**Hand-over after the customer visit: walking spider kit**

The customer is a toy brand that designs nothing itself and has its kits made under contract. They want a six-legged walking spider that a child of seven or older builds, then runs on the floor. The box should hold 100 to 150 pieces, and hands and one small screwdriver must be enough. The plan is 60,000 a year.

What it must do:
- Walk forwards, walk backwards and stop. Steering is not wanted.
- Make at least 40 mm/s on a hard indoor floor and lift each foot at least 10 mm.
- Stay standing when switched off.
- Run at 4.5 V from AA cells (up to 14.5 x 50.5 mm each), draw about 1 W walking, and last 5 hours on a set.
- Stay within 320 mm across the feet, 230 mm long and 120 mm high, wherever the feet happen to be.
- Weigh no more than 350 g with cells.
- Look like a spider, with eyes and fangs. The brand prints its own stickers.

Safety: EN 71-1 and EN IEC 62115. The cells must need a tool to reach, and the screws there must not come loose in a child's hand. A cell put in backwards, a jammed leg or a short must do no harm.

Cost: EUR 9 ex works without cells, with the moulds written off over three years. The brand was firm on this, since the shelf price is already printed in next year's catalogue.

The maker is an injection moulder with a packing line. His moulds open straight. He accepts a side slide where nothing else works, but he has no unscrewing moulds. His line can solder and crimp, but nobody there will fit or adjust parts by hand.

## Design

**1. What the brief comes down to**

I plan for 290 g with cells, which is 2.8 N. A six-legged walker stands on three feet at a time, and the middle one carries about half, 1.4 N. The other hard case is a child pulling a leg sideways. At EUR 9, every leg must share one drive.

**2. One motor for six legs**

Six small servos at about 9 g each weigh 54 g, and with a controller I estimate they would eat most of the EUR 9. One 130-size motor weighs 17 g, and a slide switch controls it. The brief wants no steering, so one motor wins. The price also rules out a circuit board.

**3. A worm down the middle**

Six crank wheels stand in two rows, 28.3 mm apart lengthwise. A spur train would need four idlers between them and some 24:1 of further reduction, and it would not hold the spider up at rest. One long worm does all three jobs. Its lead angle is atan(3.14 / (π x 10.5)) = 5.4°, which locks it if the greased thread's friction stays above tan 5.4° x cos 20° = 0.09. Wheels on both sides also push the worm sideways against each other, which relieves the shaft.

- Spur stage: 8, 20 and 32 teeth, module 0.5, 4:1.
- Worm stage: single start, module 1, 24 teeth, 24:1.
- Crank speed: 5,700 / 96 = 59 rpm.
- Rated crank torque, shared by all six: 0.9 mN m x 96 x 0.3 efficiency = 26 mN m. Stalled: 2.8 x 96 x 0.3 = 81 mN m.
- Need: I estimate 16 mN m on average and 50 at the peaks. The peaks pass the rating briefly but stay below stall.
- Worm thrust: 26 / 12 mm = 2.2 N, and 6.7 N stalled. A steel washer at each end takes it on a PA6 bush.

**4. One rod that swings and lifts**

Separate links for swing and lift would take twelve rods. Here one rod does both. It snaps over a ball on the crank, slides through an upright hip and ends in the shin.

- The crank's throw is 7.5 mm. Its fore-and-aft part turns the hip.
- The ball sits at 10.5 mm and the hip's guide at 20 mm, so the rod points upward. Pushed out, it raises the shin: the ankle rises about 16.5 mm at the corners and 19.5 mm in the middle.
- Neighbouring and opposite legs run half a turn apart, which gives two tripods. The corner legs are splayed, so their wheels are set two teeth (30°) back or on. A hole through each wheel and one below it in the belly set this by eye. One tooth off, they stand 2 x 6.7 x sin 7.5° = 1.75 mm apart, and both are 1.6 mm wide. So once the worm stands where the first wheel's holes line up fully, the right tooth shows a full round from straight above, and the next one a sliver at most. Dimples under the wheels would take a wire to find.
- The rod is PA6-GF30, 2.6 x 4 mm. A standing leg puts about 2 N across its outer end, never more than 55 mm beyond the guide, so stress stays within 2 x 55 / 6.9 mm³ = 16 MPa.

**5. Legs a child can snap together**

Each hip turns on pegs in two plates, so neither plate carries it as a cantilever. The thigh is 49 mm long, the shin 56 mm and the foot 39 mm. Split acetal pegs about 5 mm across, with 0.2 mm play, form hip, root and knee. The foot turns on a 6 mm step of its ankle pin and swings freely between stops at 24° and 75°; driving it would add a link to each leg. Twelve pieces a leg give the child something to build.

**6. Cells, wires and safety**

- Three AA cells in series give 4.5 V.
- The lid closes over cells and contacts. Its two captive M2.5 screws run in brass inserts.
- Ribs stand 0.5 mm proud of each plus pad, so a reversed cell makes no contact.
- A resettable fuse that holds 0.3 A is pressed on the motor's can by foam. It opens on a short, and on a stall as the can warms.
- A two-pole switch with a centre-off position reverses and stops the motor.
- Box and motor each have two leads and a keyed plug; the sockets sit on the lid. The loop lets the lid lift 40 mm before it is unplugged. No wire enters a leg.

**7. What straight-opening moulds ask of the shapes**

At 360,000 a year for each leg piece, every piece made for the kit is moulded, except the worm shaft and the motor pad.

- **Plates, thighs, shins, feet and body: ABS.** Walls are mostly 1.2 to 2 mm, with at least 0.6° of draft on deep walls. Edges where the mould halves close on each other lean 3.5°.
- **Hips and pins: acetal.** They are moulded with barbs and slots in the parting plane, so they need no slide.
- **Worm: acetal, in two like sections.** The mould splits lengthwise, so nothing unscrews. A single 88 mm worm would need twice the length of slender core; two sections share one cavity.
- **Wheels: PA6,** to run against the acetal worm.
- **Rod socket.** Upper and lower lips lie side by side, so each half of the mould forms those facing it.
- **Slides** remain for the worm's bore, the armour shells' channels, the head's front, the fangs' hollows and the barbs on strip, panel and vents. A side pin forms the idler axle's holes.
- **Worm shaft:** 3 mm stainless hexagon bar, sawn, with turned 2 mm journals.
- **Motor pad:** die-cut foam.

Bought: motor, pinion, idler axle, washers, contacts, switch, fuse, capacitor, connectors, inserts and screws.

**8. Building it**

1. Screw the fangs to the belly plate. Load the worm shaft, grease it and lay it in.
2. Grease the wheels, which come with their crank pins pressed in. Looking straight down, turn the worm until the holes of the first wheel and the belly show one full round, set the other five to match, and screw down their studs.
3. Build each leg without its thigh, and snap it into the belly and over its ball.
4. Screw on the upper plate with its idler, then drop in the wired motor.
5. Add tub, battery box, cells and lid; plug in.
6. Snap on the cover, screw on the head, add the strip, and snap on the thighs last. Their guards would block the upper plate.

For new cells, the cover pulls off by a thumb notch, two screws free the lid, and the plugs come out.

**9. Check against the brief**

- **100 to 150 pieces:** met, 123, counting each wired unit, and each wheel with its crank pin, as one.
- **Hands and a screwdriver:** no other tool is needed, since the wheels are timed by eye through their holes. The forces are to be tested. Pegs need an estimated 10 to 25 N. A crank pin needs about 40 N, which is hard for a seven-year-old, so a press on the maker's line seats the pins, which adds to the cost.
- **Forwards, backwards, stop:** met.
- **40 mm/s:** to be tested. Two steps a turn, of 23 mm at the corner ankles and 29 mm at the middle ones, give roughly 45 to 58 mm/s without slip.
- **10 mm lift:** to be tested. With the feet hanging straight down, the geometry gives about 13 mm at the corners.
- **Stands when off:** to be tested with greased threads.
- **4.5 V, cells up to 14.5 x 50.5 mm:** met; each cell has 14.8 mm across and about 51 mm from plus pad to minus ribs. **About 1 W:** to be tested; I estimate 4.5 V x 0.2 A = 0.9 W.
- **5 hours:** to be tested. It needs 1 Ah, about half an alkaline AA.
- **320 x 230 x 120 mm:** met, about 290 x 200 x 101 mm with the feet swung out to their stops.
- **350 g:** met on my estimate of about 290 g.
- **Tool-only cells, reversed cell:** met by the screwed lid and the 0.5 mm ribs.
- **Captive screws:** to be tested. The lid's web overlaps each thread by (2.5 - 2.2) / 2 = 0.15 mm; if a screw pulls out, the web's hole must shrink.
- **EN 71-1:** missed as long as a forced leg can leave a sharp, broken rod; the rest of it is to be tested.
- **Stall and short, EN IEC 62115:** to be tested. A stall draws 0.47 A, and the fuse trips at 0.6 A cold or 0.4 A near 60 °C; if the can stays cooler, a fuse with a lower trip is needed.
- **EUR 9:** not costed, so still open. Pieces, bought parts, line work and the moulds' share over 3 x 60,000 = 180,000 kits must be added up before release.
- **60,000 a year:** not shown; cavities and cycle times must be worked out for 360,000 of each leg piece.
- **Spider looks:** met by shape, with eyes and fangs.

Trade-offs I accept, all but the rod, the crank pins and the ankles, which stay open:
- A leg forced sideways with some 10 N can break its rod; the foot's blade yields at about the same load. Snapped glass-filled nylon can cut a child, so before release the rod must be unfilled PA6, which bends first. That is softer: at about 1,000 MPa when moist, the present bar would sag 2 x 55³ / (3 x 1,000 x 13.9) = 8 mm under a standing leg. So bar and hip guide have to be sized again, and rod and blade bent to failure to look for sharp ends. The model doesn't have this change yet: it still has the glass-filled rod at its present size.
- Only a press fit holds each crank pin, so pin and socket must both stay within ±0.035 mm. At worst that leaves 0.1 - 0.07 = 0.03 mm of interference, before the PA6 socket creeps or swells. The grip left after that has to be worked out, or the pin given a catch sunk into the wheel's underside, since the belly's track lies only 0.1 mm below.
- I estimate a true tripod for about 82% of each turn; in between, the spider rocks.
- Free ankles can drag or settle, which could cost the 10 mm lift or the stand at rest. If the toes' grip and the feet's hang don't prevent it, the ankles need a spring.
- One 1.5 mm step ahead of the tub's floor closes upright in the mould and will wear first.

design.py (build123d, millimetres) builds the pieces and their assembly, and ends with product, the parts list, where each made piece names the folder of its shop programs. Its other words: bodies: what moves as one, the first standing still; joins: how the copies of a body hold; joints: a tree, each at 0 in the pose drawn; holds_by: the pair that keeps a setting, or hand, or load; stops: copies that meet at the end of a range; loops: pins that close a linkage; couples: gears, screws, belts and cables; cables: drawn only; order: each copy with the way it comes from, and how far; show: about six seconds of the product at work; along: threaded on before the wire is fixed; yearly: how many are made in a year; spec: the ratings, loads, sizes and flows of such a product; drives: what moves each axis; balances: it walks, flies, swims or balances; tolerances: datums, sizes and fits that matter, by piece. Part 1 of 3:

FILE: design.py
"""Six-legged walking spider, a construction kit.

One motor turns a long worm through a pinion and an idler. The worm turns six crank wheels. Each crank
works a rod that slides through the hip of its leg: it swings the leg, and lifts it as it pushes it out.
The head points to -y and the spider's left is +x. Heights are from the underside of the belly plate.
"""

from functools import cache
from math import acos, atan2, cos, degrees, hypot, pi, radians, sin, tan

from build123d import *


# ---------------------------------------------------------------- sizes
# Outlines are lists of (a, b) or (a, b, corner radius). A half outline is mirrored about a = 0.
DRAFT = 1
LEAST_DRAFT = 0.6  # on deep walls
SHUT_OFF = 3.5  # the lean of an edge along which the mould's halves close on each other
LEAN = tan(radians(SHUT_OFF))
PLAY = 0.2  # of running fits, on the diameter or endwise, and behind a barb
CLOSE_PLAY = 0.15  # of keys, of bores on steel pins, and behind the armour's catches
WALL = 1.5
INSIDE_R = WALL / 2  # where two walls meet
BREAK = 0.2  # chamfer on the rims of eyes, rings and studs

# Thread-forming pan-head screws: diameter, length, head diameter, head height
SCREW = (2.6, 8, 4.9, 2.2)
SMALL_SCREW = (2.2, 6.5, 4.2, 1.8)
SCREW_HOLE, SCREW_PILOT, SCREW_BOSS = 2.9, 2.1, 5.8
SMALL_PILOT = 1.75

# Split snap pegs, the pivot of every leg joint
PEG_BORE = 5.2
PEG_D = PEG_BORE - PLAY
BARB, BARB_LENGTH, BARB_LEAD = 0.4, 2.4, 18  # each half of the head stands off the axis by the barb; a thumb pushes it home with 10 to 25 N
PEG_SLOT = (2.4, 3.2, 1.8)  # its width at the root, behind the barb and in the head: the fingers taper inside
PIN_STEP_D = 6  # the barbs pass through what sits on it
KNEE_FLATS, KNEE_PIN_ANGLE, ANKLE_PIN_ANGLE = 5.1, -35, 75  # flats on its step key the knee pin in the shin plates
EYE_R, DRUM_R, RING_D = 4.8, 4.1, 8  # a ring stands on each eye, under the barbs
DOWEL_D, DOWEL_LENGTH, DOWEL_SLIT = 3.4, 5.5, 1  # small split pegs of the trim, snapped in once
DOWEL_BARB, DOWEL_TIP = 0.35, 1.8  # one prong has a barb, which a side core forms

# Worm and crank wheels
MODULE, WHEEL_TEETH = 1, 24
LEAD = pi * MODULE
WORM_PITCH_D, WORM_Z = 10.5, 4.25
WORM_SPAN = (-47.7, 53.2)  # over its two thrust washers
WORM_JOINT = -LEAD  # two like sections meet here, hidden by the bridge
THREAD_SPAN = (-44, 44 + 2 * WORM_JOINT)
WORM_NECK_D, WORM_KEY = 6, (1.6, 2.8, 1.5)  # width, reach and length of the key that lines up the two threads
WORM_THINNING = 0.13  # of thread and teeth; the helix takes 0.1 of the backlash from the straight teeth
SHAFT_FLATS, JOURNAL_D, JOURNAL_LENGTH, JOURNAL_CHAMFER = 3, 2, 3.1, 0.3  # a hexagon bar with turned ends
WASHER = (2.2, 5, 0.3)  # ISO 7089 M2: bore, outside, thickness
SECTION_LENGTH = WORM_JOINT - WORM_SPAN[0] - WASHER[2]
BUSH_D, BUSH_LENGTH, BUSH_LAND_D = 12, 3, 3.8  # the washer bears on the small land alone
GATE_FLAT = 0.5  # sinks a gate's stub below a round that fits
BUSH_Y = (WORM_SPAN[0] - PLAY - BUSH_LENGTH, WORM_SPAN[1] + PLAY)
SHAFT_SPAN = (BUSH_Y[0] + 0.5, BUSH_Y[1] + BUSH_LENGTH - 0.5)
WHEEL_X = (WORM_PITCH_D + MODULE * WHEEL_TEETH) / 2
WHEEL_STEP = 9 * LEAD
WHEEL_Z, WHEEL_FACE, WHEEL_WEB, WHEEL_DISH_D, WHEEL_BORE = 2.5, 3.5, 1.8, 18.5, 6
WHEEL_FLOAT, TRACK = 0.2, (8.2, 9.2)  # a ring on the belly carries each wheel outside its crank, so that it runs level
STUD_FLANGE_D, STUD_FOOT, STUD_TOP, STUD_HEX = 8.6, 1.2, 8, 4.9
STUD_FLANGE_Z = (WHEEL_Z + WHEEL_WEB + WHEEL_FLOAT / 2, 5.6)
CRANK_R, CRANK_BOSS_D, CRANK_SOCKET_D, CRANK_TIGHT = 7.5, 5.8, 3.6, 0.1
CRANK_BAND = [-0.035, 0.035]  # on shank and socket: their press fit alone keeps the crank pin in under a hanging leg
BALL_D, BALL_Z, BALL_NECK_D, COLLAR = 4.6, 10.5, 2.6, (5.2, 0.8)
CORNER_LEAD = 2 * 360 / WHEEL_TEETH  # the corner legs are splayed, so their wheels are set two teeth back (front) and on (rear)

# Spur stage and motor
SPUR_MODULE, PINION_TEETH, IDLER_TEETH, GEAR_TEETH = 0.5, 8, 20, 32
PINION_SHIFT, PINION_D, SPUR_THINNING = 0.4, 5.2, 0.06
SPUR_Y, SPUR_FACE, IDLER_HUB, GEAR_DISH = 48.2, 4.6, (4.2, 0.5), (11.6, 2)
IDLER_Z = WORM_Z + SPUR_MODULE * (GEAR_TEETH + IDLER_TEETH) / 2
MOTOR_Z = IDLER_Z + SPUR_MODULE * ((IDLER_TEETH + PINION_TEETH) / 2 + PINION_SHIFT)
AXLE_D, AXLE_BORE, AXLE_LENGTH, AXLE_Y = 2, 2.1, 12, 45.8  # it slips into a blind hole, and the rear post shuts it in
MOTOR_D, MOTOR_FLATS, MOTOR_LENGTH, MOTOR_EDGE_R = 20.1, 15.1, 25, 0.7  # a 130-size can
MOTOR_BOSS, MOTOR_BELL = (6.15, 1.7), (10, 2.3)
MOTOR_SHAFT_D, MOTOR_SHAFT_OUT, MOTOR_SHAFT_LENGTH = 2, 9.4, 38
MOTOR_TAG_X = 6.5
PINION_TIGHT = 0.025  # a straight knurl stands 0.1 proud of the shaft and bites into the pinion; the shaft is drawn plain
MOTOR_Y = 44.4  # its front face

# Chassis
HIP_X, HIP_STEP = 49, 43
PLATE = 2
BELLY = [(8, -68.4, 2), (23, -55), (23, -43, 3), (26, -39.5, 3), (33, -40.3, 12), (52.5, -50.5, 2.5), (57, -40, 2.5), (33.5, -33, 12),
         (26.7, -27, 9), (26.5, -5.6, 3.5), (55, -6.6, 2.5), (55, 6.6, 2.5), (26, 5.4, 4), (26.5, 20, 20), (36, 36.5, 12), (55.3, 36.4, 2.5),
         (55.3, 49.5, 2.5), (20.6, 47.3, 5), (20.6, 66, 3)]
RIM_TOP, RIM_WIDTH, RIM_FROM_X = 4, 1.3, 33
WORM_SLOT = 12.6
BRIDGE_SPAN, BRIDGE_R = (-5.5, 9), 9
SCREW_RING_D, SCREW_RING_HEIGHT = 8.4, 1.6
TIMING_HOLE_D, TIMING_R = 1.6, 6.7
POST_Y, POST_TOP = (-57.5, 61), 22
DECK_Z = 33  # underside of the upper plate
DECK_TOP = DECK_Z + PLATE
LEG_SETBACK = 1.35  # from the middle of a bush to the plate's end
LEG_FACE = [(5, WORM_Z + 3), (9, DECK_TOP)]  # half outline of the leg that holds each bush down
DECK_SPAN = (BUSH_Y[0] + BUSH_LENGTH / 2 - LEG_SETBACK, BUSH_Y[1] + BUSH_LENGTH / 2 + LEG_SETBACK)
DECK = [(9.5, DECK_SPAN[0]), (11, -44, 3), (20, -38, 4), (20, 17, 6), (31.5, 26, 4), (31.5, 36), (20, 42, 6), (20, 52, 3), (13, DECK_SPAN[1])]
DECK_ARM, DECK_PAD_TOP, DECK_RIM_LENGTH = 8.6, 36.6, 12
WIRE_WAY = (14, 2)  # width and front end of the slot for the motor's leads
TAG_POCKET = (11.8, 17.8, 3, 13.5, 30.5)  # x, y and floor of the pocket that shuts in the minus tag

# Hip, upright about its axis; u runs out along the leg
HIP_DEPTH, HIP_HALF = 7.4, 5.3
HIP_BOTTOM, HIP_TOP = RIM_TOP + PLAY, DECK_Z - PLAY
HIP_FACE = [(HIP_HALF, HIP_BOTTOM, 1), (HIP_HALF, 15), (3.9, 17), (3.9, 19), (HIP_HALF, 22), (HIP_HALF, 29.5), (3.4, HIP_TOP)]
HIP_WINDOW = [(3, 6.8, 0.8), (3, 12.6), (1.8, 13.9), (1.8, 14.6)]
ROOT_Z, GUIDE_Z = 9.5, 20  # thigh pivot, and the rod's centre line in the hip
PORT_D, PORT_Z = 8, 24.1
GUIDE_GAP, GUIDE_FLARE = 4.45, 26  # the rod rocks between two ridges; they flare alike both ways, so hip and keeper fit either way round
KEEPER_FLANGE = (9.6, 1)
KEEPER_ARM, KEEPER_BARB = (2.2, 1.1, 3.7), 0.45  # width at the barb, thickness and top over the port's middle

# Thigh, from the root along x; y is toward the body, z across the leg
THIGH = 49
THIGH_Z = (HIP_HALF + PLAY, 7, 8.4)  # inner face, back of the armour, outer face
THIGH_RING_Z = 9.1
THIGH_FRAME = [(0, 4.4), (12, 7.5), (36, 7.5), (THIGH, 4.6), (THIGH, -4.6), (38, -6), (8, -7, 10), (0, -4.4)]
THIGH_WINDOW = [(3, 2.9), (12, 5.3), (36, 5.3), (46, 3), (46, -3), (38, -4), (8, -5, 8), (3, -3.4)]
THIGH_WING = [(6.3, 3, 1), (6.6, 8.5, 5), (13, 13.2, 10), (28, 13.2, 14), (40, 8.2, 14), (46.3, 6.8), (44, 5), (38, 2.7, 14), (20, 3.6)]
THIGH_GUARD = [(29, 8), (30, 15), (50, 15), (45, 4.9), (40, 5.5)]  # the stretch of the wing's edge that is turned in
THIGH_PLATE = [(5.6, -8, 0.6), (5.6, -5.2, 1.5), (7.5, -3.8), (12, -3.8), (13.5, -5.2), (21, -5.2), (23, -3.5), (31.5, -3.3, 3), (32.3, 0.2),
               (38, 0), (42.5, 1), (38.8, -8)]
THIGH_APRON = [(6, -7.9), (38.6, -7.9), (39.2, -6.5), (6, -6.5)]

# Shin, from the knee along x
SHIN, SHIN_PIVOT = 56, 31.5
SHIN_Z, ANKLE_RING_Z = (3.2, 5.2), 7.2
SHIN_BACK = [(8, 9.4), (18, 10.1), (31, 8.9), (52, 6.7)]  # the edge that the armour sits on
SHIN_FRAME = [(-1, 4.6), *SHIN_BACK, (57, 4.7), (SHIN, -4.7), (SHIN_PIVOT, -6), (6, -3.5), (0, -3.5)]
SHIN_WINDOWS = ([(3.4, 4.3), (8.5, 7.7), (17.5, 8.2), (26.5, 7.2), (26.5, -3), (22, -0.3), (12.5, 1.6), (9.5, -1.4), (4, -1)],
                [(34, 6.4), (48.3, 4.9), (48.3, -1.8), (34, -2.5)])
TRUNNION_BORE, TRUNNION_RING_D = 8.2, 12
KNEE_PROFILE = [(-16, 7.3), (-8, 8.9), (-2, 10.7), (5, 11.3), (11, 11.4), (16, 11.8)]
KNEE_PLAN = [(-17, 7.3), (-9, 8.2), (0, 8.1), (8, 7.2), (16, 6.9), (27, 7.2)]
KNEE_SKIRT = [(25.4, -3.2), (24.8, -4.1), (11, -2.1), (4.6, 3.4), (-7, 3.4), (-16, 6.3)]
KNEE_ROOF = [(-17, 5.6), (-8, 7.5), (0, 9.2)]
KNEE_WINDOW = [(12.4, 0), (21.9, -1.9), (12, 8), (5.6, 7.8)]  # its first edge is the catch
WINDOW_R = 0.5
KNEE_ARCH_R = 6.2
CALF_PROFILE = [(20.5, 12), (25, 11.6), (31, 10.5), (41, 9.6), (52, 8.3)]
CALF_PLAN = [(19.5, 6.8), (25, 7.7), (31, 8.2), (39, 7.6), (47, 6.8), (53, 7.1)]
CALF_SKIRT = [(49, -5.3), (30.4, -6.2), (29.5, 0), (27, 3.6), (20.5, 9.5)]
CALF_WINDOW = [(32.5, -4), (46.6, -3.2), (47.8, 4.6), (31, 6)]
CATCH = (0.5, 1.4)  # height and ramp of the lugs that hold the armour
STOP_R, STOP_WIDTH, STOP_ANGLE, STOP_HEIGHT = 7.2, 3, 220, 2.2  # the foot's stop lug, its angle from the toe, and the blocks that it meets

# Foot, from the ankle along x
FOOT_BLADE_Z, FOOT_HALF = (-0.2, SHIN_Z[0] - PLAY / 2), 4.8
DRUM_POCKET = (0.5, 2.5, 0.8)  # of the ankle pin: from and to, either side of its rib, and the wall at each end
FOOT_BLADE = [(0, 4.7), (39, 3.3, 1), (38.2, -3.8, 1), (0, -4.7)]
FOOT_HOLES = ([(4.6, 2.4, 1), (9.4, 2.3, 0.8), (11.4, -2.3, 0.8), (4.6, -2.4, 1)], [(31.9, -2, 0.4), (36.2, -1.9, 0.4), (36.7, 1.5, 0.4), (33.5, 1.6, 0.4)])
FOOT_BOOT = [(5.5, 8.3), (12, 7.9, 15), (21, 5.7, 20), (30, 6.6, 12), (35.2, 5.3), (30.5, -4.3), (12.5, -5.3), (11, 0.5), (9.8, 3.2), (7.3, 4.3)]
FOOT_SECTION = [(9, -FOOT_HALF), (9, FOOT_HALF), (3.5, FOOT_HALF), (-6, 3.2), (-6, -1), (3.5, -FOOT_HALF)]  # the boot thins toward the body
FOOT_WAIST = [(FOOT_HALF, 0), (FOOT_HALF, 13, 20), (4.2, 21, 30), (FOOT_HALF - 0.1, 29.5, 15), (4.2, 40)]  # half width, x
FOOT_WINDOW = [(15, 3.8), (32, 2.9), (29.3, -1.4), (14.3, -2.4), (14.2, 0), (15.3, 1)]
ANKLE_RANGE, ANKLE_STANDING, ANKLE_HANGING = (24, 75), 46, 66  # bend between shin and foot

# Rod
ROD_LENGTH, ROD_HEIGHT, ROD_WIDTH = 81, 4, 2.6
ROD_STRAIGHT, ROD_KICK = 48, 2  # straight as far as it slides in the hip, then curved up
ROD_HUB_D, ROD_CORE = 9.8, (1.7, 2.2)
# Its socket is two jaws that snap over the crank's ball. The lower lips lie in a band between the upper ones, so that both leave the mould
JAW_D, JAW_TOP, JAW_TAPER, JAW_LENGTH = 7, 1.5, 11, 7.5
JAW_SLIT, JAW_SLOT, LIP_BAND, LIP_MOUTH_D = 1.1, 1.6, 1.8, 4

# Head
HEAD_PLAN = [(9, -70.3, 3), (31.8, -50, 3), (31.8, -24, 30), (28, -11, 4)]
HEAD_CROWN = [(40, -10), (40, 39), (25.5, 54.6, 9), (13, 55.3)]  # its section at the brow
BROW_Y, CROWN_FALL, HEAD_EDGE_R = -46, 5, 1.4
FOREHEAD = ((-69.8, 23.5), (-47, 53.2))
HEAD_SKIRT_Y, HEAD_SKIRT_Z = -42.8, DECK_PAD_TOP + PLAY
HEAD_HEEL_Y = HEAD_SKIRT_Y - HEAD_SKIRT_Z * LEAN  # each cheek's rear edge leans, since the mould's halves close along it
HEAD_SCREW_Y, HEAD_SEAT_Z, HEAD_WELL_D = -30, 43, 5.8
HATCH, HINGE_LUG, HINGE_D = (11, 6.5, 18.6), (5.7, 17.8, 3, 5.4), 2  # width, bottom, top; x, z, width, height
PANEL_DEPTH = 0.3  # of the sunk panels on cheeks and brows
CHEEK_PANEL = [(10.9, 7.5, 1), (10.9, 23, 1), (17.4, 30.8, 1), (30.2, 30.8, 1), (30.2, 1.5, 1), (14, 1.5, 1)]  # from the front
BROW_PANEL = [(24.5, -44.5, 1.5), (30, -44.5, 1), (30, -22, 1), (24.5, -19.5, 1.5)]  # from above
STRIP_FROM_Z, STRIP_STEPS_Z, STRIP_END_Y = 24.5, (36, 43.5), -15
STRIP_PLAN = [(5.2, -72), (5.4, -69), (11.1, -48.5), (11.9, -43), (11.7, STRIP_END_Y)]
STRIP_DOWELS = [(0, -40), (0, -20)]
EYE_X, EYE_Z, POD_R, POD_BACK_Y, POD_LENGTH = 23.5, 44.4, 9.7, -48.2, 10.6
LENS_D, LENS_RISE, BEZEL_D = 13.4, 1.6, 16.4
POD_PEG = (-3.5, 4.6, 5)  # from the pod's axis, from its back, and its grip
POD_CHAMFER = 0.45  # at the back it clears the rounded corners of the pod's notch

# Fang: y, inner x, outer x, bottom, top
FANG_X, FANG_SEAT_Y = 17.5, -69.5
FANG = [(-104, 16.8, 18.2, -3.2, -1), (-97.1, 15.8, 19.3, 0.7, 7.7), (-97, 15.4, 19.7, 0.4, 8.4),
        (-94, 15, 20, 1.6, 10.4), (-86.5, 14.6, 20.6, 1, 14.2), (-84, 14, 21, -4, 14.4),
        (-79.5, 13, 21.6, -7, 12), (-72, 12.6, 21.7, -11, 1.5), (FANG_SEAT_Y, 12, 21.7, -11.2, 0), (-61, 8, 21.7, -11.4, 0), (-53, 7.6, 22, -11.2, 0),
        (-45, 8.4, 26, -11, 0), (-40, 8.8, 26, -8.8, 0), (-36, 10.8, 24.4, -4.6, 0), (-35.4, 15, 20, -3.4, 0)]
FANG_WINDOWS = ([(-68.3, -8.2, 0.6), (-60, -8.1, 1), (-56.5, -3, 0.6), (-66, -3, 1)],
                [(-78, 6.5, 0.5), (-81, -1, 3), (-73.5, -8, 1), (-71.3, -2.5, 3)],
                [(-93, 4, 0.6), (-87.5, 10, 3), (-81, 10, 1), (-83.2, 3.2, 2)])
FANG_HOLLOW = [(-54.6, 10, 19.6, -2), (-53.5, 9.6, 20, -7.4), (-45, 10.4, 24, -7.4), (-40.5, 10.8, 24, -5.2), (-37.8, 12, 23, -1)]
FANG_SCREW_Y, FANG_DOWEL_Y, FANG_DOWEL_DEPTH = -47.5, -41.5, 4

# Abdomen: a faceted cover on a tub, parted along the widest line
SEAM_Z, SEAM_Y = 49, 13.5
NOSE_PLAN = [(24, -3), (30.5, 3)]
TUB = {SEAM_Z: [(30.5, SEAM_Y), (38.5, 20), (39, 26), (38, 48, 50), (36, 60, 14), (27, 69.5, 22), (16, 74.5, 30), (0, 76, 60)],
       DECK_TOP: [(28.5, 14), (33.5, 21), (34.5, 26), (35.5, 48, 45), (33.5, 59.5, 16), (26.5, 68.7, 18), (15.7, 73.5, 30), (0, 75, 60)],
       16: [(25, 15), (28.5, 22), (29.5, 27), (31, 48, 40), (29.5, 58.5, 18), (24.5, 66.8, 14), (15, 71.3, 24), (0, 72.5, 60)],
       RIM_TOP: [(19, 16), (21.5, 23), (22.5, 28), (23.4, 48, 90), (23.2, 58, 30), (21.5, 66, 5), (14, 68.2, 25), (0, 68.6, 150)]}
BOWL_Y = 50
BACK_Z = 67.3
BACK_LINE = [(-2.5, 38.5), (10, 56.8), (29.5, BACK_Z), (54, BACK_Z), (76, 51.5)]
BACK_HALF, SHOULDER, FLANK = 19, (29, 62), (39, 51.5)
RIDGE_R = 2
CHEEK_Y, RUMP = 22, ((36, 61, 52), (17, 74.5, 52))
COVER_POST, COVER_POST_TOP, COVER_PEG, POST_CORE_D = (27.8, 22.8), 53.8, 4, 4.3  # two plain pegs place the cover
# Two long, tapered hooks on the tub hold it by staples; each bends 0.6 (0.5 % of strain) and lets go at 6 to 9 N
HOOK_X, HOOK_Y, HOOK_WIDTH, HOOK_T, HOOK_BARB, HOOK_RETURN = 30.3, 44.2, 6.6, 1.7, 0.8, 40
STAPLE_Z, STAPLE_T, STAPLE_WIDTH, STAPLE_GAP = (51, 52.6), 1.6, 9.4, 5.4
THUMB_NOTCH = [(7, SEAM_Z), (6, SEAM_Z - 3, 1.5)]  # under the cover's rear edge
PANEL_FROM_Y, PANEL_THICKNESS = 1, 1.3
PANEL_PLAN = [(12.7, -2), (12.7, 11), (15.3, 12.5), (15.3, 18), (12.7, 20.5), (12.7, 54)]
PANEL_DOWELS = [(-9, 42), (9, 42)]
VENT_SECTION = [(29.2, 63.2), (33, 61.8), (35.5, 57.8)]
VENT_Y, VENT_LENGTH, VENT_DOWELS = 42.5, 24, [(32.5, -9.2), (32.5, 9.2)]
VENT_COLLAR_D, VENT_MOUTH_Z = 3.85, 56.1  # each peg stands on a level collar, sunk in the flank

# Battery box and switch
CELL_D, CELL_LENGTH, CELL_PIP = 14.3, 50.3, (5.1, 1.2)  # AA, IEC LR6
CELL_STEP = 14.8
BOX_HALF, BOX_Y, BOX_LENGTH, BOX_TOP = 24, 38, 57.8, 51.3
BOX_FLOOR, LID_TOP = DECK_TOP + WALL, BOX_TOP + WALL
CELL_Z = BOX_FLOOR + CELL_D / 2
BOX_SCREWS, LID_SCREWS, EAR_R, EAR_T = (27.6, 29.5), (27.6, 37), 3.5, 1.2
SCOOP = [(48.5, BOX_TOP), (49.5, 44, 2), (59.5, 44, 2), (60.5, BOX_TOP)]  # for a finger in each side wall; tabs on the lid fill them
# Captive lid screws: the M2.5 thread is driven once through the lid's web, and the neck then slides in it
LID_SCREW, LID_NECK, LID_WEB, LID_BOSS_D = (2.5, 10, 5, 2.1), (1.8, 6), (2.2, 1), 5.4
INSERT_D, INSERT_LENGTH, INSERT_TIGHT, INSERT_TOP = 3.5, 4, 0.08, LID_TOP - LID_NECK[1]
# Stock spring plates for AA cells stand in slots behind ribs. The ribs stand 0.5 proud of a plus pad, so a reversed cell makes no contact
CONTACT_SIZE, CONTACT_T, CONTACT_SLOT, CONTACT_RIB, CONTACT_TAG, CONTACT_LUG = 11, 0.3, 1, 1.1, (3, 6), (4, 1.2)
PLUS_D, PLUS_RISE, RIB_GAP = 5, 1.6, {"+": 6.2, "-": 8.6}
SPRING_D, SPRING_TIP_D, SPRING_WIRE, SPRING_FREE = 8, 4.5, 0.5, 7  # a cone that nests; about 4 N on the cell
CONTACT_ROWS = ([(CELL_STEP, "-"), (-CELL_STEP / 2, "-+")], [(CELL_STEP, "+"), (-CELL_STEP / 2, "+-")])  # front and rear wall: place and poles
SIGN = (5, 1.2, 0.3)  # length, stroke and depth of the polarity signs
SWITCH_Y, SWITCH_Z, SWITCH_THROW = 39.5, 63, 2.5
SWITCH_BODY, SWITCH_FLANGE, SWITCH_HOLES = (7.5, 14, 6), (7.5, 24, 0.5), 19
SWITCH_LUGS, KNOB, KNOB_TOP = (2, 4.5, 2.2), 3.6, 72.6
FUSE_D, FUSE_T, FUSE_PITCH, FUSE_LEGS, FUSE_Y = 7.4, 2.3, 5.1, 7.6, 33
PAD, PAD_RECESS = (8, 8, 1.5), 0.3  # foam that presses the fuse on the motor's can, squeezed by a third
MOTOR_RIBS_Y, MOTOR_RIB = (24.5, 42.5), (10, 1.2)  # they hold the motor down in its well
CAPACITOR_D, CAPACITOR_T, CAPACITOR_PITCH = 4.4, 2, 10
PIN_WIRE_D, LEAD_D = 0.5, 1.2
GROOVE_X, PINCH, GROOVE_NIBS_Y = CELL_STEP / 2, 1, (16, 52)  # the plus lead's groove under the box
CLIP_Y, CLIP_TOP = (10.2, 12.6), 40  # a clip on each side of the box pinches two leads
# Keyed two-way connectors of the XH type, 2.5 pitch: width, height and length
SOCKET, PLUG, PLUG_PITCH, PLUG_PIN, PLUG_OUT = (7.4, 5.75, 7), (5.7, 4.1, 8), 2.5, (0.64, 3.4), 2.8
SOCKET_X, SOCKET_Y = 12, 50

CRANK_ANGLE = -12
ANKLE_BEND = {"left front": 40, "left middle": 26, "left rear": 59, "right front": 53, "right middle": 26, "right rear": 50}


# ---------------------------------------------------------------- sketches and features that several pieces share
def outline(points, plane=Plane.XY, grow=0):
    """A face through the points, with their corner radii, grown all round."""
    corners = [p[:2] for p in points]
    clockwise = sum((b[0] - a[0]) * (b[1] + a[1]) for a, b in zip(corners, corners[1:] + corners[:1])) > 0
    with BuildSketch(plane) as sketch:
        Polygon(*(corners[::-1] if clockwise else corners), align=None)
        for a, b, *radius in points:
            if radius:
                fillet(sketch.vertices().sort_by_distance((a, b, 0))[0], radius[0])
        if grow:
            offset(amount=grow, kind=Kind.INTERSECTION)
    return sketch.sketch


def both_sides(half):
    return [*half, *[(-a, *rest) for a, *rest in reversed(half) if a]]


def disc(diameter, at=(0, 0), plane=Plane.XY):
    with BuildSketch(plane) as sketch:
        with Locations(at):
            Circle(diameter / 2)
    return sketch.sketch


def flatted(diameter, flats, grow=0):
    """A round with two flats, on its +y and -y sides."""
    with BuildSketch() as sketch:
        Circle((diameter + grow) / 2)
        Rectangle(diameter + 1, flats + grow, mode=Mode.INTERSECT)
    return sketch.sketch


def hexagon(flats, plane=Plane.XY):
    with BuildSketch(plane) as sketch:
        RegularPolygon(flats / 2, 6, major_radius=False)
    return sketch.sketch


def slab(a0, a1, b0, b1):
    return [(a0, b0), (a1, b0), (a1, b1), (a0, b1)]


def rounded(points, radius):
    return [(a, b, radius) for a, b in points]


def level(z):
    return Plane.XY.offset(z)


def across(y):
    """The upright plane at y; what is drawn on it extrudes toward the head."""
    return Plane.XZ.offset(-y)


def on_line(points, a):
    """The height of a polyline at a."""
    (a0, b0), (a1, b1) = next((pair for pair in zip(points, points[1:]) if a <= pair[1][0]), points[-2:])
    return b0 + (b1 - b0) * (a - a0) / (a1 - a0)


def drafted(sketch, amount, angle=DRAFT, both=False):
    """An extrusion whose sides lean in from the sketch (out, at a negative angle)."""
    face = sketch.face()
    with BuildPart() as part:
        for length in (amount, -amount)[:1 + both]:
            pull = face.normal_at() * (1 if length > 0 else -1)
            with BuildPart() as half:
                extrude(face, length)
                draft([side for side in half.faces() if abs(side.normal_at().dot(pull)) < 0.5], Plane(face.center(), z_dir=pull), angle)
    return part.part


def turned(profile):
    """A solid of revolution about z, from (radius, z) points."""
    with BuildPart() as part:
        revolve(outline(profile, Plane.XZ), Axis.Z)
    return part.part


def pillar(diameter, at, z0, z1, taper=0):
    """A boss, peg or core pin from z0 to z1, which narrows toward z1."""
    end = diameter / 2 - abs(z1 - z0) * tan(radians(taper))
    return turned([(0, z0), (diameter / 2, z0), (end, z1), (0, z1)]).moved(Location((*at, 0)))


def pilot(at, mouth, floor, diameter=SCREW_PILOT):
    """The drafted hole that a screw forms its thread in."""
    return pillar(diameter + abs(floor - mouth) * tan(radians(LEAST_DRAFT)), at, mouth, floor, LEAST_DRAFT)


def dowel(at, root, mouth, facing):
    """A split peg that hangs from its root through a hole, and latches under it with a barb that looks toward the angle `facing`."""
    grip = DOWEL_LENGTH + PLAY
    under, r = mouth - grip, DOWEL_D / 2 - grip * tan(radians(LEAST_DRAFT))
    tip = under - DOWEL_TIP
    with BuildPart() as part:
        add(pillar(2 * r, (0, 0), under, root, -LEAST_DRAFT))
        with Locations((0, 0), (DOWEL_BARB, 0)):
            add(turned([(0, under), (r, under), (r - 0.01, under - 0.3), (r - 0.5, tip), (0, tip)]))
        extrude(outline(both_sides([(DOWEL_SLIT / 2, mouth - 0.2, 0.3), (DOWEL_SLIT / 2 + 0.075, tip - 1)]), Plane.XZ), DOWEL_D, both=True, mode=Mode.SUBTRACT)
    return part.part.moved(Pos(*at) * Rot(0, 0, facing))


def dowel_hole(at, mouth, grow=0):
    return pillar(DOWEL_D - 0.05 + grow, at, mouth - DOWEL_LENGTH, mouth + 1, -LEAST_DRAFT)


@cache
def snap_peg(grip):
    """A peg along z with a barbed, domed head at the end of its grip. The slot is cut by peg_slot()."""
    r, ramp = PEG_D / 2, 0.5
    with BuildPart() as part:
        add(pillar(PEG_D, (0, 0), 0, grip))
        with Locations((0, BARB, grip), (0, -BARB, grip)):
            add(turned([(0, 0), (r, 0), (r, 0.2), (r - ramp, 0.2 + ramp / tan(radians(BARB_LEAD)), 1), (r - 1.4, BARB_LENGTH), (0, BARB_LENGTH)]))
    return part.part


def peg_bore(z0, z1):
    """The hole for a snap peg, with a lead-in at z0."""
    r = PEG_BORE / 2
    return turned([(0, z0), (r + 0.4, z0), (r, z0 + (0.4 if z1 > z0 else -0.4)), (r, z1), (0, z1)])


def peg_slot(start, grip):
    root, neck, head = (width / 2 for width in PEG_SLOT)
    return drafted(outline(both_sides([(root, start, 0.6), (neck, grip - 0.4), (head, grip + 0.5), (head, grip + BARB_LENGTH + 1)]), Plane.YZ), 5, -DRAFT, both=True)


def toothed(module, teeth, thinning, shift=0):
    """An involute gear of 20 degrees, with a tooth on +x."""
    pitch, pressure = module * teeth / 2, radians(20)
    base, tip, root = pitch * cos(pressure), pitch + module * (1 + shift), pitch - module * (1.25 - shift)

    def flank(r, side, turn):
        roll = acos(min(base / r, 1))
        half = (module * (pi / 2 + 2 * shift * tan(pressure)) - thinning) / (2 * pitch) + tan(pressure) - pressure - tan(roll) + roll
        return r * cos(turn + side * half), r * sin(turn + side * half)

    radii = [max(base, root), (max(base, root) + tip) / 2, tip]
    with BuildSketch() as sketch:
        with BuildLine():
            for k in range(teeth):
                turn, following = 2 * pi * k / teeth, 2 * pi * (k + 1) / teeth
                for side in (-1, 1):
                    ThreePointArc(*[flank(r, side, turn) for r in radii])
                    if base > root:
                        Line(flank(root, side, turn), flank(base, side, turn))
                Line(flank(tip, -1, turn), flank(tip, 1, turn))
                Line(flank(root, 1, turn), flank(root, -1, following))
        make_face()
    return sketch.sketch


def sharp(solid, edge, inside):
    """Whether the edge is a sharp inside (or outside) corner."""
    a, b = (face.normal_at(edge @ 0.5) for face in solid.faces() if edge in face.edges())
    return a.get_angle(b) > 8 and solid.is_inside(edge @ 0.5 + (a - b).normalized() * 0.05) == inside


def ridges(solid):
    """The sharp outside edges."""
    return solid.edges().filter_by(lambda edge: sharp(solid, edge, inside=False))


def roots(solid, z):
    """The sharp inside corners at the height z."""
    return solid.edges().filter_by_position(Axis.Z, z - 0.01, z + 0.01).filter_by(lambda edge: sharp(solid, edge, inside=True))


def mirrored(piece, about):
    with BuildPart() as part:
        add(piece)
        mirror(about=about, mode=Mode.REPLACE)
    return part.part


def either_side(points):
    return [(side * x, y) for x, y in points for side in (1, -1)]


WHEELS = either_side([(WHEEL_X, row * WHEEL_STEP) for row in (-1, 0, 1)])
HIPS = either_side([(HIP_X, row * HIP_STEP) for row in (-1, 0, 1)])
LENGTHWISE = Rot(-90, 0, 0)  # lays a piece's z along y


def along_worm(profile):
    return turned(profile).moved(Pos(0, 0, WORM_Z) * LENGTHWISE)


# ---------------------------------------------------------------- chassis
def belly_troughs():
    """The room for worm, gear and bushes."""
    bush, neck, gear = BUSH_D / 2 + 0.05, WORM_NECK_D / 2 + 0.6, SPUR_MODULE * (GEAR_TEETH + 4.6) / 2
    with BuildPart() as part:
        for y in BUSH_Y:
            with BuildPart():
                add(along_worm(slab(0, bush, y - 1, y + BUSH_LENGTH + 1)))
                add(drafted(outline(slab(-8, 8, y - 0.02, y + BUSH_LENGTH + 0.02), level(WORM_Z - bush - 0.1)), BUSH_D + 1, -LEAST_DRAFT), mode=Mode.INTERSECT)
        add(along_worm(slab(0, neck, BUSH_Y[0] + 1, THREAD_SPAN[0])))
        add(along_worm([(0, THREAD_SPAN[1]), (neck, THREAD_SPAN[1]), (neck, SPUR_Y - 0.9), (gear, SPUR_Y - 0.7), (gear, BUSH_Y[1] + 0.1),
                        (bush, BUSH_Y[1] + 0.16), (bush, BUSH_Y[1] + 1), (0, BUSH_Y[1] + 1)]))
        add(along_worm(slab(0, BRIDGE_R - WALL, *BRIDGE_SPAN)))
    return part.part


def worm_slot():
    with BuildPart() as part:
        extrude(outline(slab(-WORM_SLOT / 2, WORM_SLOT / 2, THREAD_SPAN[0] - 0.4, THREAD_SPAN[1] + 0.4), level(-1)), PLATE + 1)
    return part.part


def stud_foot(grow=0):
    with BuildPart() as part:
        extrude(hexagon(STUD_HEX + grow, level(STUD_FOOT)), WHEEL_Z - STUD_FOOT)
    return part.part


def make_belly_plate():
    front, rear = BUSH_Y[0], BUSH_Y[1] + BUSH_LENGTH
    with BuildPart() as part:
        extrude(outline(both_sides(BELLY)), PLATE)
        # Rims stiffen the arms, and a pad carries each hip
        with BuildSketch(level(PLATE)):
            add(outline(both_sides(BELLY)))
            add(outline(both_sides(BELLY), grow=-RIM_WIDTH), mode=Mode.SUBTRACT)
            Rectangle(2 * RIM_FROM_X, 200, mode=Mode.SUBTRACT)
        extrude(amount=RIM_TOP - PLATE)
        add([pillar(PEG_BORE + 2 * WALL, at, PLATE, RIM_TOP) for at in HIPS])
        # Bulges under the bushes, the worm's necks and the gear, and the bridge under the worm
        with BuildPart():
            add(along_worm([(0, front - 1.4), (8, front - 1.3), (8, front + 4.3), (5.2, front + 4.4), (5.2, THREAD_SPAN[0]), (0, THREAD_SPAN[0])]))
            add(along_worm([(0, THREAD_SPAN[1]), (5.2, THREAD_SPAN[1]), (5.2, SPUR_Y - 2.1), (10.4, SPUR_Y - 1.9, 0.8), (10.4, BUSH_Y[1] + 1.3, 0.8),
                            (7.5, BUSH_Y[1] + 1.4), (7.5, rear + 1.3), (0, rear + 1.4)]))
            split(bisect_by=level(PLATE), keep=Keep.BOTTOM)
        for y in BUSH_Y:
            extrude(outline(slab(-7.5, 7.5, y - 1.3 * (y < 0), y + BUSH_LENGTH + 1.3 * (y > 0)), level(PLATE)), WORM_Z - PLATE)
        add(worm_slot(), mode=Mode.SUBTRACT)
        with BuildPart():
            add(along_worm(slab(0, BRIDGE_R, *BRIDGE_SPAN)))
            split(bisect_by=level(PLATE), keep=Keep.BOTTOM)
        add(belly_troughs(), mode=Mode.SUBTRACT)
        # Wheel seats, each with its track, a ring round its screw and a hexagon that keeps its stud from turning
        ring, seat = SCREW[2] / 2 + 0.35, WHEEL_Z - WHEEL_FLOAT / 2
        with Locations(*WHEELS):
            add(turned([(0, 0), (ring, 0), (ring, -SCREW_RING_HEIGHT), (SCREW_RING_D / 2 - 0.2, -SCREW_RING_HEIGHT), (SCREW_RING_D / 2, 0),
                        (STUD_FLANGE_D / 2, seat), (0, seat)]))
            add(turned(slab(*TRACK, PLATE, seat)))
            add([stud_foot(CLOSE_PLAY), pillar(SCREW_HOLE, (0, 0), 0, STUD_FOOT)], mode=Mode.SUBTRACT)
        # Timing: seen from straight above, these holes and those of the wheels all line up fully only when each wheel is on its right tooth
        turn = radians(CORNER_LEAD)
        sights = [(WHEEL_X - row * TIMING_R * sin(turn), row * WHEEL_STEP + TIMING_R * (cos(turn) if row else -1)) for row in (-1, 0, 1)]
        add([pillar(TIMING_HOLE_D, at, 0, PLATE) for at in either_side(sights)], mode=Mode.SUBTRACT)
        with Locations(*HIPS):
            add(peg_bore(RIM_TOP, 0), mode=Mode.SUBTRACT)
        # Posts for the upper plate, cored from below
        for y in POST_Y:
            add(pillar(SCREW_BOSS + 0.4, (0, y), PLATE, POST_TOP, LEAST_DRAFT))
            add(pillar(3.3, (0, y), 0, POST_TOP - SCREW[1], LEAST_DRAFT), mode=Mode.SUBTRACT)
            add(pilot((0, y), POST_TOP, POST_TOP - SCREW[1]), mode=Mode.SUBTRACT)
        for x in (FANG_X, -FANG_X):
            add(pillar(SCREW_HOLE, (x, FANG_SCREW_Y), 0, PLATE), mode=Mode.SUBTRACT)
            add(pillar(DOWEL_D - PLAY, (x, FANG_DOWEL_Y), 0, -2.5, 3))
    return part.part


WELL_Y = (MOTOR_Y - MOTOR_LENGTH - 0.1, MOTOR_Y + 0.1)
WELL_HALF, WELL_FLOOR = MOTOR_D / 2 + 0.05, MOTOR_Z - MOTOR_FLATS / 2
CASE_Y = (SPUR_Y - 0.6, BUSH_Y[1])


def flared(half, bottom, radius, y0, y1):
    """A notch from y0 to y1 in a wall of the upper plate; it widens upward from its round bottom."""
    with BuildPart() as part:
        extrude(outline(both_sides([(half, bottom, radius), (half + (DECK_TOP - bottom) * LEAN, DECK_TOP)]), across(y1)), y1 - y0)
    return part.part


def deck_notches():
    # The ways for the motor's end bell and leads, for its boss and for the tip of its shaft
    bell, boss, tip = MOTOR_Z - MOTOR_BELL[0] / 2 - 0.3, MOTOR_BOSS[0] / 2 + 0.05, MOTOR_Y + MOTOR_SHAFT_OUT + 0.4
    with BuildPart() as part:
        add(flared(1.6, MOTOR_Z - 1.5, 0.8, CASE_Y[1] - 2, tip + 1))
        add(drafted(outline(slab(-4, 4, MOTOR_Y, tip), level(MOTOR_Z - 2)), DECK_TOP - MOTOR_Z + 3, -LEAST_DRAFT), mode=Mode.INTERSECT)
        add(flared(WIRE_WAY[0] / 2 - (DECK_Z - bell) * LEAN, bell, 4, WIRE_WAY[1], WELL_Y[0] + 1))
        add(flared(boss * (1 - LEAN), MOTOR_Z - boss, boss - 0.1, WELL_Y[1] - 1, CASE_Y[0] + 2))
    return part.part


def motor_well():
    # The outside of the well, which hangs under the plate
    half = WELL_HALF + WALL
    plan = rounded(slab(-half - 0.2, half + 0.2, WELL_Y[0] - WALL - 0.2, CASE_Y[0] - 1), INSIDE_R + WALL)
    with BuildPart() as part:
        add(drafted(outline(plan, level(DECK_Z)), WELL_FLOOR - WALL - DECK_Z, LEAST_DRAFT))
        extrude(outline(both_sides([(7.4, WELL_FLOOR - WALL), (half + 1, WELL_FLOOR + 3.8), (half + 1, DECK_Z)]), across(CASE_Y[0])), 40, mode=Mode.INTERSECT)
    return part.part


def cooling_slots():
    return [drafted(outline(slab(0.6 - WELL_HALF, WELL_HALF - 0.6, y - 2.5, y + 2.5), level(MOTOR_Z)), WELL_FLOOR - WALL - 0.5 - MOTOR_Z)
            for y in (WELL_Y[0] + 8, WELL_Y[1] - 8)]


def deck_rooms():
    # What opens upward in the upper plate: the motor's well, the tag's pocket and the gear case
    with BuildPart() as part:
        add(drafted(outline(slab(-WELL_HALF, WELL_HALF, *WELL_Y), level(WELL_FLOOR)), DECK_TOP - WELL_FLOOR, -LEAST_DRAFT))
        extrude(outline(both_sides([(6.8, WELL_FLOOR), (WELL_HALF + 1, WELL_FLOOR + 4.4), (WELL_HALF + 1, DECK_TOP)]), across(CASE_Y[0])), 40,
                mode=Mode.INTERSECT)
        add(drafted(outline(slab(*TAG_POCKET[:4]), level(TAG_POCKET[4])), DECK_TOP - TAG_POCKET[4], -DRAFT))
        fillet(part.edges().filter_by_position(Axis.Z, 0, DECK_TOP - 0.1), INSIDE_R)
        extrude(outline(slab(-7, 7, *CASE_Y), level(DECK_Z)), PLATE)
    return part.part


def deck_leg(y, post):
    """It holds down the bush at y; a tab halfway up it is screwed to the belly's post."""
    out, middle, foot = 1 if post > 0 else -1, y + BUSH_LENGTH / 2, LEG_FACE[0][1]
    section = [(-1.2, foot), (1.3, foot), (1.5, POST_TOP), (LEG_SETBACK, DECK_TOP), (-1.5, DECK_TOP)]
    with BuildPart() as part:
        extrude(outline([(middle + out * a, z) for a, z in section], Plane.YZ), 10, both=True)
        extrude(outline(both_sides(LEG_FACE), across(middle)), 5, both=True, mode=Mode.INTERSECT)
        add(along_worm(slab(0, BUSH_D / 2 + 0.05, y, y + BUSH_LENGTH)), mode=Mode.SUBTRACT)
        extrude(outline(both_sides([(6, middle), (4, post + out * 3.6, 3)]), level(POST_TOP)), PLATE)
        fillet([edge for z in (POST_TOP, POST_TOP + PLATE) for edge in roots(part.part, z)], INSIDE_R)
        add(pillar(SCREW_HOLE, (0, post), POST_TOP, POST_TOP + PLATE), mode=Mode.SUBTRACT)
    return part.part


def make_upper_plate():
    with BuildPart() as part:
        with BuildSketch(level(DECK_Z)):
            add(outline(both_sides(DECK)))
            for wheel, hip in zip(WHEELS, HIPS):
                SlotCenterPoint((Vector(wheel) + Vector(hip)) / 2, hip, DECK_ARM)
        extrude(amount=PLATE)
        with BuildSketch(level(DECK_TOP)):
            for wheel, hip in zip(WHEELS, HIPS):
                inward = (Vector(wheel) - Vector(hip)).normalized() * DECK_RIM_LENGTH / 3
                SlotCenterPoint(Vector(hip) + inward, hip, DECK_ARM)
                SlotCenterPoint(Vector(hip) + 1.9 * inward, Vector(hip) + 1.7 * inward, DECK_ARM - 2.4, mode=Mode.SUBTRACT)
        extrude(amount=DECK_PAD_TOP - DECK_TOP)
        with Locations(*HIPS):
            add(peg_bore(DECK_Z, DECK_PAD_TOP), mode=Mode.SUBTRACT)
        # A leg at each end and the motor's well, rounded into the plate; a wall with a boss for the idler, and the tag's pocket
        add([motor_well(), *[deck_leg(y, post) for y, post in zip(BUSH_Y, POST_Y)]])
        fillet(roots(part.part, DECK_Z).filter_by_position(Axis.Y, BUSH_Y[0] + PLATE, CASE_Y[0]), INSIDE_R)
        add(drafted(outline(slab(-6.5, 6.5, WELL_Y[1] - 0.2, CASE_Y[0]), level(DECK_Z)), IDLER_Z - 3.2 - DECK_Z, LEAST_DRAFT))
        extrude(disc(IDLER_HUB[0], (0, IDLER_Z), across(CASE_Y[0] - 1)), -1 - IDLER_HUB[1])
        add(drafted(outline(rounded(slab(*TAG_POCKET[:4]), INSIDE_R), level(DECK_Z), WALL), TAG_POCKET[4] - WALL - DECK_Z))
        add([deck_rooms(), deck_notches(), *cooling_slots()], mode=Mode.SUBTRACT)
        extrude(disc(AXLE_BORE, (0, IDLER_Z), across(AXLE_Y)), -AXLE_LENGTH, mode=Mode.SUBTRACT)
        # Bosses for the head and the battery box
        add(pillar(SCREW_BOSS + 0.2, (0, HEAD_SCREW_Y), DECK_TOP, HEAD_SEAT_Z, DRAFT))
        add(pilot((0, HEAD_SCREW_Y), HEAD_SEAT_Z, DECK_Z + WALL), mode=Mode.SUBTRACT)
        for at in either_side([BOX_SCREWS]):
            add(pillar(SCREW_BOSS, at, DECK_Z, DECK_Z - 4, DRAFT))
            add(pillar(SCREW_PILOT, at, DECK_Z - 4, DECK_TOP), mode=Mode.SUBTRACT)
    return part.part

# ---------------------------------------------------------------- drive
def make_worm_shaft():
    """Its hexagon keys both sections of the worm and the gear, and ends just short of the washers."""
    (start, end), r, flat = SHAFT_SPAN, JOURNAL_D / 2, SHAFT_FLATS / 2
    journal = [(0, 0), (r - JOURNAL_CHAMFER, 0), (r, JOURNAL_CHAMFER), (r, JOURNAL_LENGTH, 0.2), (flat - 0.1, JOURNAL_LENGTH), (flat + 0.4, JOURNAL_LENGTH + 0.5)]
    with BuildPart() as part:
        extrude(hexagon(SHAFT_FLATS, level(start)), end - start)
        add(turned([(a, start + z, *rest) for a, z, *rest in journal] + [(a, end - z, *rest) for a, z, *rest in reversed(journal)]), mode=Mode.INTERSECT)
    return part.part


def shaft_bore(z0, z1):
    with BuildPart() as part:
        extrude(hexagon(SHAFT_FLATS + CLOSE_PLAY, level(z0)), z1 - z0)
    return part.part


def worm_notch():
    width, reach, length = WORM_KEY
    with BuildPart() as part:
        extrude(outline(slab(-width / 2, width / 2, -reach, 0), grow=CLOSE_PLAY / 2), length + PLAY)
    return part.part


def make_worm():
    """One section: single start, right hand, module 1. A groove lies on +x at the joint, z = 0, so a second section turned about x runs on from it."""
    tip, root, pitch = WORM_PITCH_D / 2 + MODULE, WORM_PITCH_D / 2 - 1.25 * MODULE, WORM_PITCH_D / 2
    half = lambda r: (LEAD / 2 + WORM_THINNING) / 2 + (r - pitch) * tan(radians(20))
    with BuildPart() as groove:
        with BuildLine() as path:
            Helix(LEAD, LEAD, pitch)
        sweep(outline([(root, -half(root)), (tip + 0.2, -half(tip + 0.2)), (tip + 0.2, half(tip + 0.2)), (root, half(root))], Plane.XZ), path.line,
              is_frenet=True)
    end, neck, (width, reach, length) = THREAD_SPAN[1] - WORM_JOINT, WORM_NECK_D / 2, WORM_KEY
    with BuildPart() as part:
        add(turned([(0, 0), (root - 0.2, 0), (tip, 1.2), (tip, end - 1.2), (root - 0.2, end), (neck, end), (neck, SECTION_LENGTH), (0, SECTION_LENGTH)]),
            rotation=(0, 0, 90))
        for turn in range(-2, int(end / LEAD) + 2):
            add(groove.part.moved(Pos(0, 0, turn * LEAD)), clean=False, mode=Mode.SUBTRACT)
        extrude(outline(slab(-width / 2, width / 2, 1, reach)), -length, clean=False)
        add([shaft_bore(-length, SECTION_LENGTH), worm_notch()], clean=False, mode=Mode.SUBTRACT)
    return part.part


def make_worm_bush():
    bore, land, relief = (JOURNAL_D + CLOSE_PLAY) / 2, BUSH_LAND_D / 2, WASHER[1] / 2 + 1
    face = [(bore, 0.15), (bore + 0.15, 0), (land, 0), (land + 0.3, 0.4), (relief - 0.3, 0.4), (relief, 0), (BUSH_D / 2, 0)]
    with BuildPart() as part:
        add(turned(face + [(r, BUSH_LENGTH - z) for r, z in reversed(face)]))
        split(bisect_by=Plane.YZ.offset(BUSH_D / 2 - GATE_FLAT), keep=Keep.BOTTOM)
    return part.part


def make_worm_gear():
    """Its hub fills the shaft between the worm's neck and the rear washer."""
    front, rear = WORM_JOINT + SECTION_LENGTH - SPUR_Y, WORM_SPAN[1] - WASHER[2] - SPUR_Y
    with BuildPart() as part:
        extrude(toothed(SPUR_MODULE, GEAR_TEETH, SPUR_THINNING), SPUR_FACE)
        add(pillar(GEAR_DISH[0], (0, 0), SPUR_FACE, GEAR_DISH[1], 2), mode=Mode.SUBTRACT)
        add([pillar(WORM_NECK_D + 0.2, (0, 0), 0, front, LEAST_DRAFT), pillar(WORM_NECK_D + 0.1, (0, 0), GEAR_DISH[1], rear, DRAFT)])
        add(shaft_bore(front, rear), mode=Mode.SUBTRACT)
    return part.part


def make_idler():
    """Its flat face runs on the wall's boss, inside the gate's circle."""
    with BuildPart() as part:
        extrude(toothed(SPUR_MODULE, IDLER_TEETH, SPUR_THINNING), SPUR_FACE)
        add(turned([(2.3, 1.8), (3.3, 1.8), (3.4, SPUR_FACE), (2.2, SPUR_FACE)]), mode=Mode.SUBTRACT)
        add(pillar(IDLER_HUB[0], (0, 0), SPUR_FACE, SPUR_FACE + IDLER_HUB[1]))
        add(pillar(AXLE_D + CLOSE_PLAY, (0, 0), 0, SPUR_FACE + 1), mode=Mode.SUBTRACT)
    return part.part


def make_crank_wheel():
    r = CRANK_SOCKET_D / 2
    with BuildPart() as part:
        extrude(toothed(MODULE, WHEEL_TEETH, WORM_THINNING), WHEEL_FACE)
        add(pillar(WHEEL_DISH_D, (0, 0), WHEEL_FACE, WHEEL_WEB, 10), mode=Mode.SUBTRACT)
        with Locations((CRANK_R, 0)):
            add(pillar(CRANK_BOSS_D, (0, 0), WHEEL_WEB, WHEEL_FACE, 2))
            add(turned([(0, 0), (r, 0), (r, WHEEL_FACE - 0.3), (r + 0.3, WHEEL_FACE), (0, WHEEL_FACE)]), mode=Mode.SUBTRACT)
        # The timing hole lies a quarter of a tooth off square to the crank, so that one wheel fits all six seats
        sight = pillar(TIMING_HOLE_D, (TIMING_R, 0), 0, WHEEL_FACE).moved(Rot(0, 0, 90 / WHEEL_TEETH - 90))
        add([pillar(WHEEL_BORE, (0, 0), 0, WHEEL_FACE), sight], mode=Mode.SUBTRACT)
    return part.part


def make_wheel_stud():
    # The wheel's axle; its flange holds the wheel down
    r, (under, over) = (WHEEL_BORE - PLAY) / 2, STUD_FLANGE_Z
    with BuildPart() as part:
        add(turned([(0, WHEEL_Z), (r, WHEEL_Z), (r, under), (STUD_FLANGE_D / 2, under), (STUD_FLANGE_D / 2, over), (2.7, over),
                    (2.5, STUD_TOP - BREAK), (2.5 - BREAK, STUD_TOP), (0, STUD_TOP)]))
        split(bisect_by=Plane.YZ.offset(STUD_FLANGE_D / 2 - GATE_FLAT), keep=Keep.BOTTOM)
        add(stud_foot())
        chamfer(part.faces().sort_by(Axis.Z)[0].edges(), 0.2)
        add(pillar(SCREW_PILOT, (0, 0), STUD_FOOT, STUD_TOP), mode=Mode.SUBTRACT)
    return part.part


def make_crank_pin():
    """A ball, the origin, on a neck; a press on the maker's line seats its shank in the wheel up to the collar."""
    r, seat = (CRANK_SOCKET_D + CRANK_TIGHT) / 2, WHEEL_Z + WHEEL_FACE - BALL_Z
    end, top = seat - WHEEL_FACE + PLAY, seat + COLLAR[1]
    with BuildPart() as part:
        add(turned([(0, end), (r - 0.3, end), (r, end + 0.4), (r, seat), (COLLAR[0] / 2, seat), (COLLAR[0] / 2, top), (BALL_NECK_D / 2, top, 0.6),
                    (BALL_NECK_D / 2, 0), (0, 0)]))
        Sphere(BALL_D / 2)
    return part.part


# ---------------------------------------------------------------- legs
def rod_ridge(side):
    """The floor (-1) or roof (1) of the rod's way through the hip, as a cutter."""
    z = GUIDE_Z + side * GUIDE_GAP / 2
    mouth, far = z + side * HIP_DEPTH * tan(radians(GUIDE_FLARE)), z - side * 7
    with BuildPart() as part:
        extrude(outline(both_sides([(0, z, 0.8), (HIP_DEPTH, mouth), (HIP_DEPTH, far)]), Plane.XZ), (ROD_WIDTH + 0.3) / 2, both=True)
    return part.part


def port_r(depth):
    return PORT_D / 2 + depth * tan(radians(DRAFT))


def along_port(profile):
    return turned(profile).moved(Pos(0, 0, PORT_Z) * Rot(0, 90, 0))


def make_hip():
    with BuildPart() as part:
        add(drafted(outline(both_sides(HIP_FACE), Plane.YZ), HIP_DEPTH / 2, both=True))
        add(drafted(outline(both_sides(HIP_WINDOW), Plane.YZ), HIP_DEPTH, -DRAFT, both=True), mode=Mode.SUBTRACT)
        add(along_port([(0, -HIP_DEPTH), (port_r(HIP_DEPTH), -HIP_DEPTH), (port_r(0), 0), (port_r(HIP_DEPTH), HIP_DEPTH), (0, HIP_DEPTH)]), mode=Mode.SUBTRACT)
        add(rod_ridge(-1), mode=Mode.SUBTRACT)
        # Pegs into the two plates, and one to each side for the thigh; each is rooted 0.5 deep
        pegs = [(Pos(0, 0, HIP_BOTTOM + 0.5) * Rot(180, 0, 0), HIP_BOTTOM + PLAY + 0.5), (Pos(0, 0, HIP_TOP - 0.5), DECK_PAD_TOP + PLAY - HIP_TOP + 0.5)]
        pegs += [(Pos(0, side * (HIP_HALF - 0.5), ROOT_Z) * Rot(-90 * side, 0, 0), THIGH_RING_Z + PLAY - HIP_HALF + 0.5) for side in (1, -1)]
        for place, grip in pegs:
            add(snap_peg(grip).moved(place))
            add(peg_slot(-0.5, grip).moved(place), mode=Mode.SUBTRACT)
    return part.part


KEEPER_LEDGE = HIP_DEPTH / 2 + PLAY


def arm_wide(profile):
    """A profile as wide as the keeper's arm, which narrows toward its barb."""
    width = [(KEEPER_ARM[0] / 2 + (KEEPER_LEDGE - x) * LEAN, x) for x in (-PORT_D, PORT_D)]
    with BuildPart() as part:
        extrude(outline(profile, Plane.XZ), PORT_D, both=True)
        extrude(outline(both_sides(width), Plane.YX), 40, both=True, mode=Mode.INTERSECT)
    return part.part


def keeper_notch():
    """The way through the flange for the steel that forms the barb's ledge."""
    arm = PORT_Z + KEEPER_ARM[2]
    return arm_wide([(-HIP_DEPTH, arm), (KEEPER_LEDGE, arm), (KEEPER_LEDGE, arm + 1.5), (-HIP_DEPTH, arm + 2.5)])


def make_rod_keeper():
    # Closes the hip's port over the rod, once the rod's eye has passed, and latches on the hip's far face
    half, (flange, lip), (_, thickness, top) = HIP_DEPTH / 2, KEEPER_FLANGE, KEEPER_ARM
    root, ledge, under, barb = 1.2 - half, KEEPER_LEDGE, PORT_Z + top - thickness, PORT_Z + port_r(half) + KEEPER_BARB
    with BuildPart() as part:
        add(along_port([(0, -half - lip), (flange / 2, -half - lip), (flange / 2, -half), (port_r(half) - 0.01, -half), (port_r(-1) - 0.01, 1),
                        (port_r(0) - 0.4, 1.5), (0, 1.5)]))
        extrude(outline([(root, under - 1), (half, under - 1.1), (half, HIP_TOP), (root, HIP_TOP)], Plane.XZ), PORT_D, both=True, mode=Mode.SUBTRACT)
        add(arm_wide([(root - 0.5, under), (ledge + 1.8, under + 0.1), (ledge + 1.8, PORT_Z + top - 0.2), (ledge + 0.4, barb), (root - 0.5, barb)]))
        add([keeper_notch(), rod_ridge(1)], mode=Mode.SUBTRACT)
    return part.part


def eye_ring(foot, top):
    """The profile of the ring that stands on an eye."""
    return [(RING_D / 2, foot), (RING_D / 2, top - BREAK), (RING_D / 2 - BREAK, top), (0, top)]


def make_thigh_left():
    inner, back, outer = THIGH_Z
    with BuildPart() as part:
        with BuildSketch(level(inner)):
            add(outline(THIGH_FRAME))
            add(outline(THIGH_WINDOW), mode=Mode.SUBTRACT)
        extrude(amount=back - inner + 0.3)
        for armour, edge in ((THIGH_WING, 0.9), (THIGH_PLATE, 0.5)):
            with BuildPart() as plate:
                extrude(outline(armour, level(back)), outer - back + 0.2)
                fillet(plate.faces().sort_by(Axis.Z)[-1].edges(), edge)
        # The guards of the two halves meet; the aprons leave a way for the rod
        with BuildSketch(level(back), mode=Mode.PRIVATE) as guard:
            add(outline(THIGH_WING, grow=-0.05))
            add(outline(THIGH_WING).moved(Pos(0, -WALL - 0.1)), mode=Mode.SUBTRACT)
            add(outline(THIGH_GUARD), mode=Mode.INTERSECT)
        add(drafted(guard.sketch, 0.02 - back, LEAST_DRAFT))
        add(drafted(outline(THIGH_APRON, level(back)), ROD_WIDTH / 2 + 0.4 - back, LEAST_DRAFT))
        with Locations((0, 0), (THIGH, 0)):
            add(turned([(0, inner), (EYE_R, inner), (EYE_R, outer - BREAK), (EYE_R - BREAK, outer), *eye_ring(outer, THIGH_RING_Z)]))
            add(peg_bore(inner, THIGH_RING_Z), mode=Mode.SUBTRACT)
    return part.part


def make_thigh_right():
    return mirrored(make_thigh_left(), Plane.XY)


def armour_catch(window):
    """A ramped lug on the shin plate that springs in behind the lower edge of an armour's window."""
    corner, end = Vector(*window[0], SHIN_Z[1]), Vector(*window[1], SHIN_Z[1])
    start = corner + (end - corner) / 4
    height, ramp = CATCH[0] + 0.18, CATCH[1]
    with BuildPart() as part:
        section = Plane(start, x_dir=Vector(0, 0, 1).cross(end - start), z_dir=end - start)
        extrude(outline([(0, 0), (ramp, 0), (0.5, height), (0, height)], section), (end - start).length)
        extrude(outline(rounded(window, WINDOW_R), level(SHIN_Z[1]), -CLOSE_PLAY), 1, mode=Mode.INTERSECT)
    return part.part
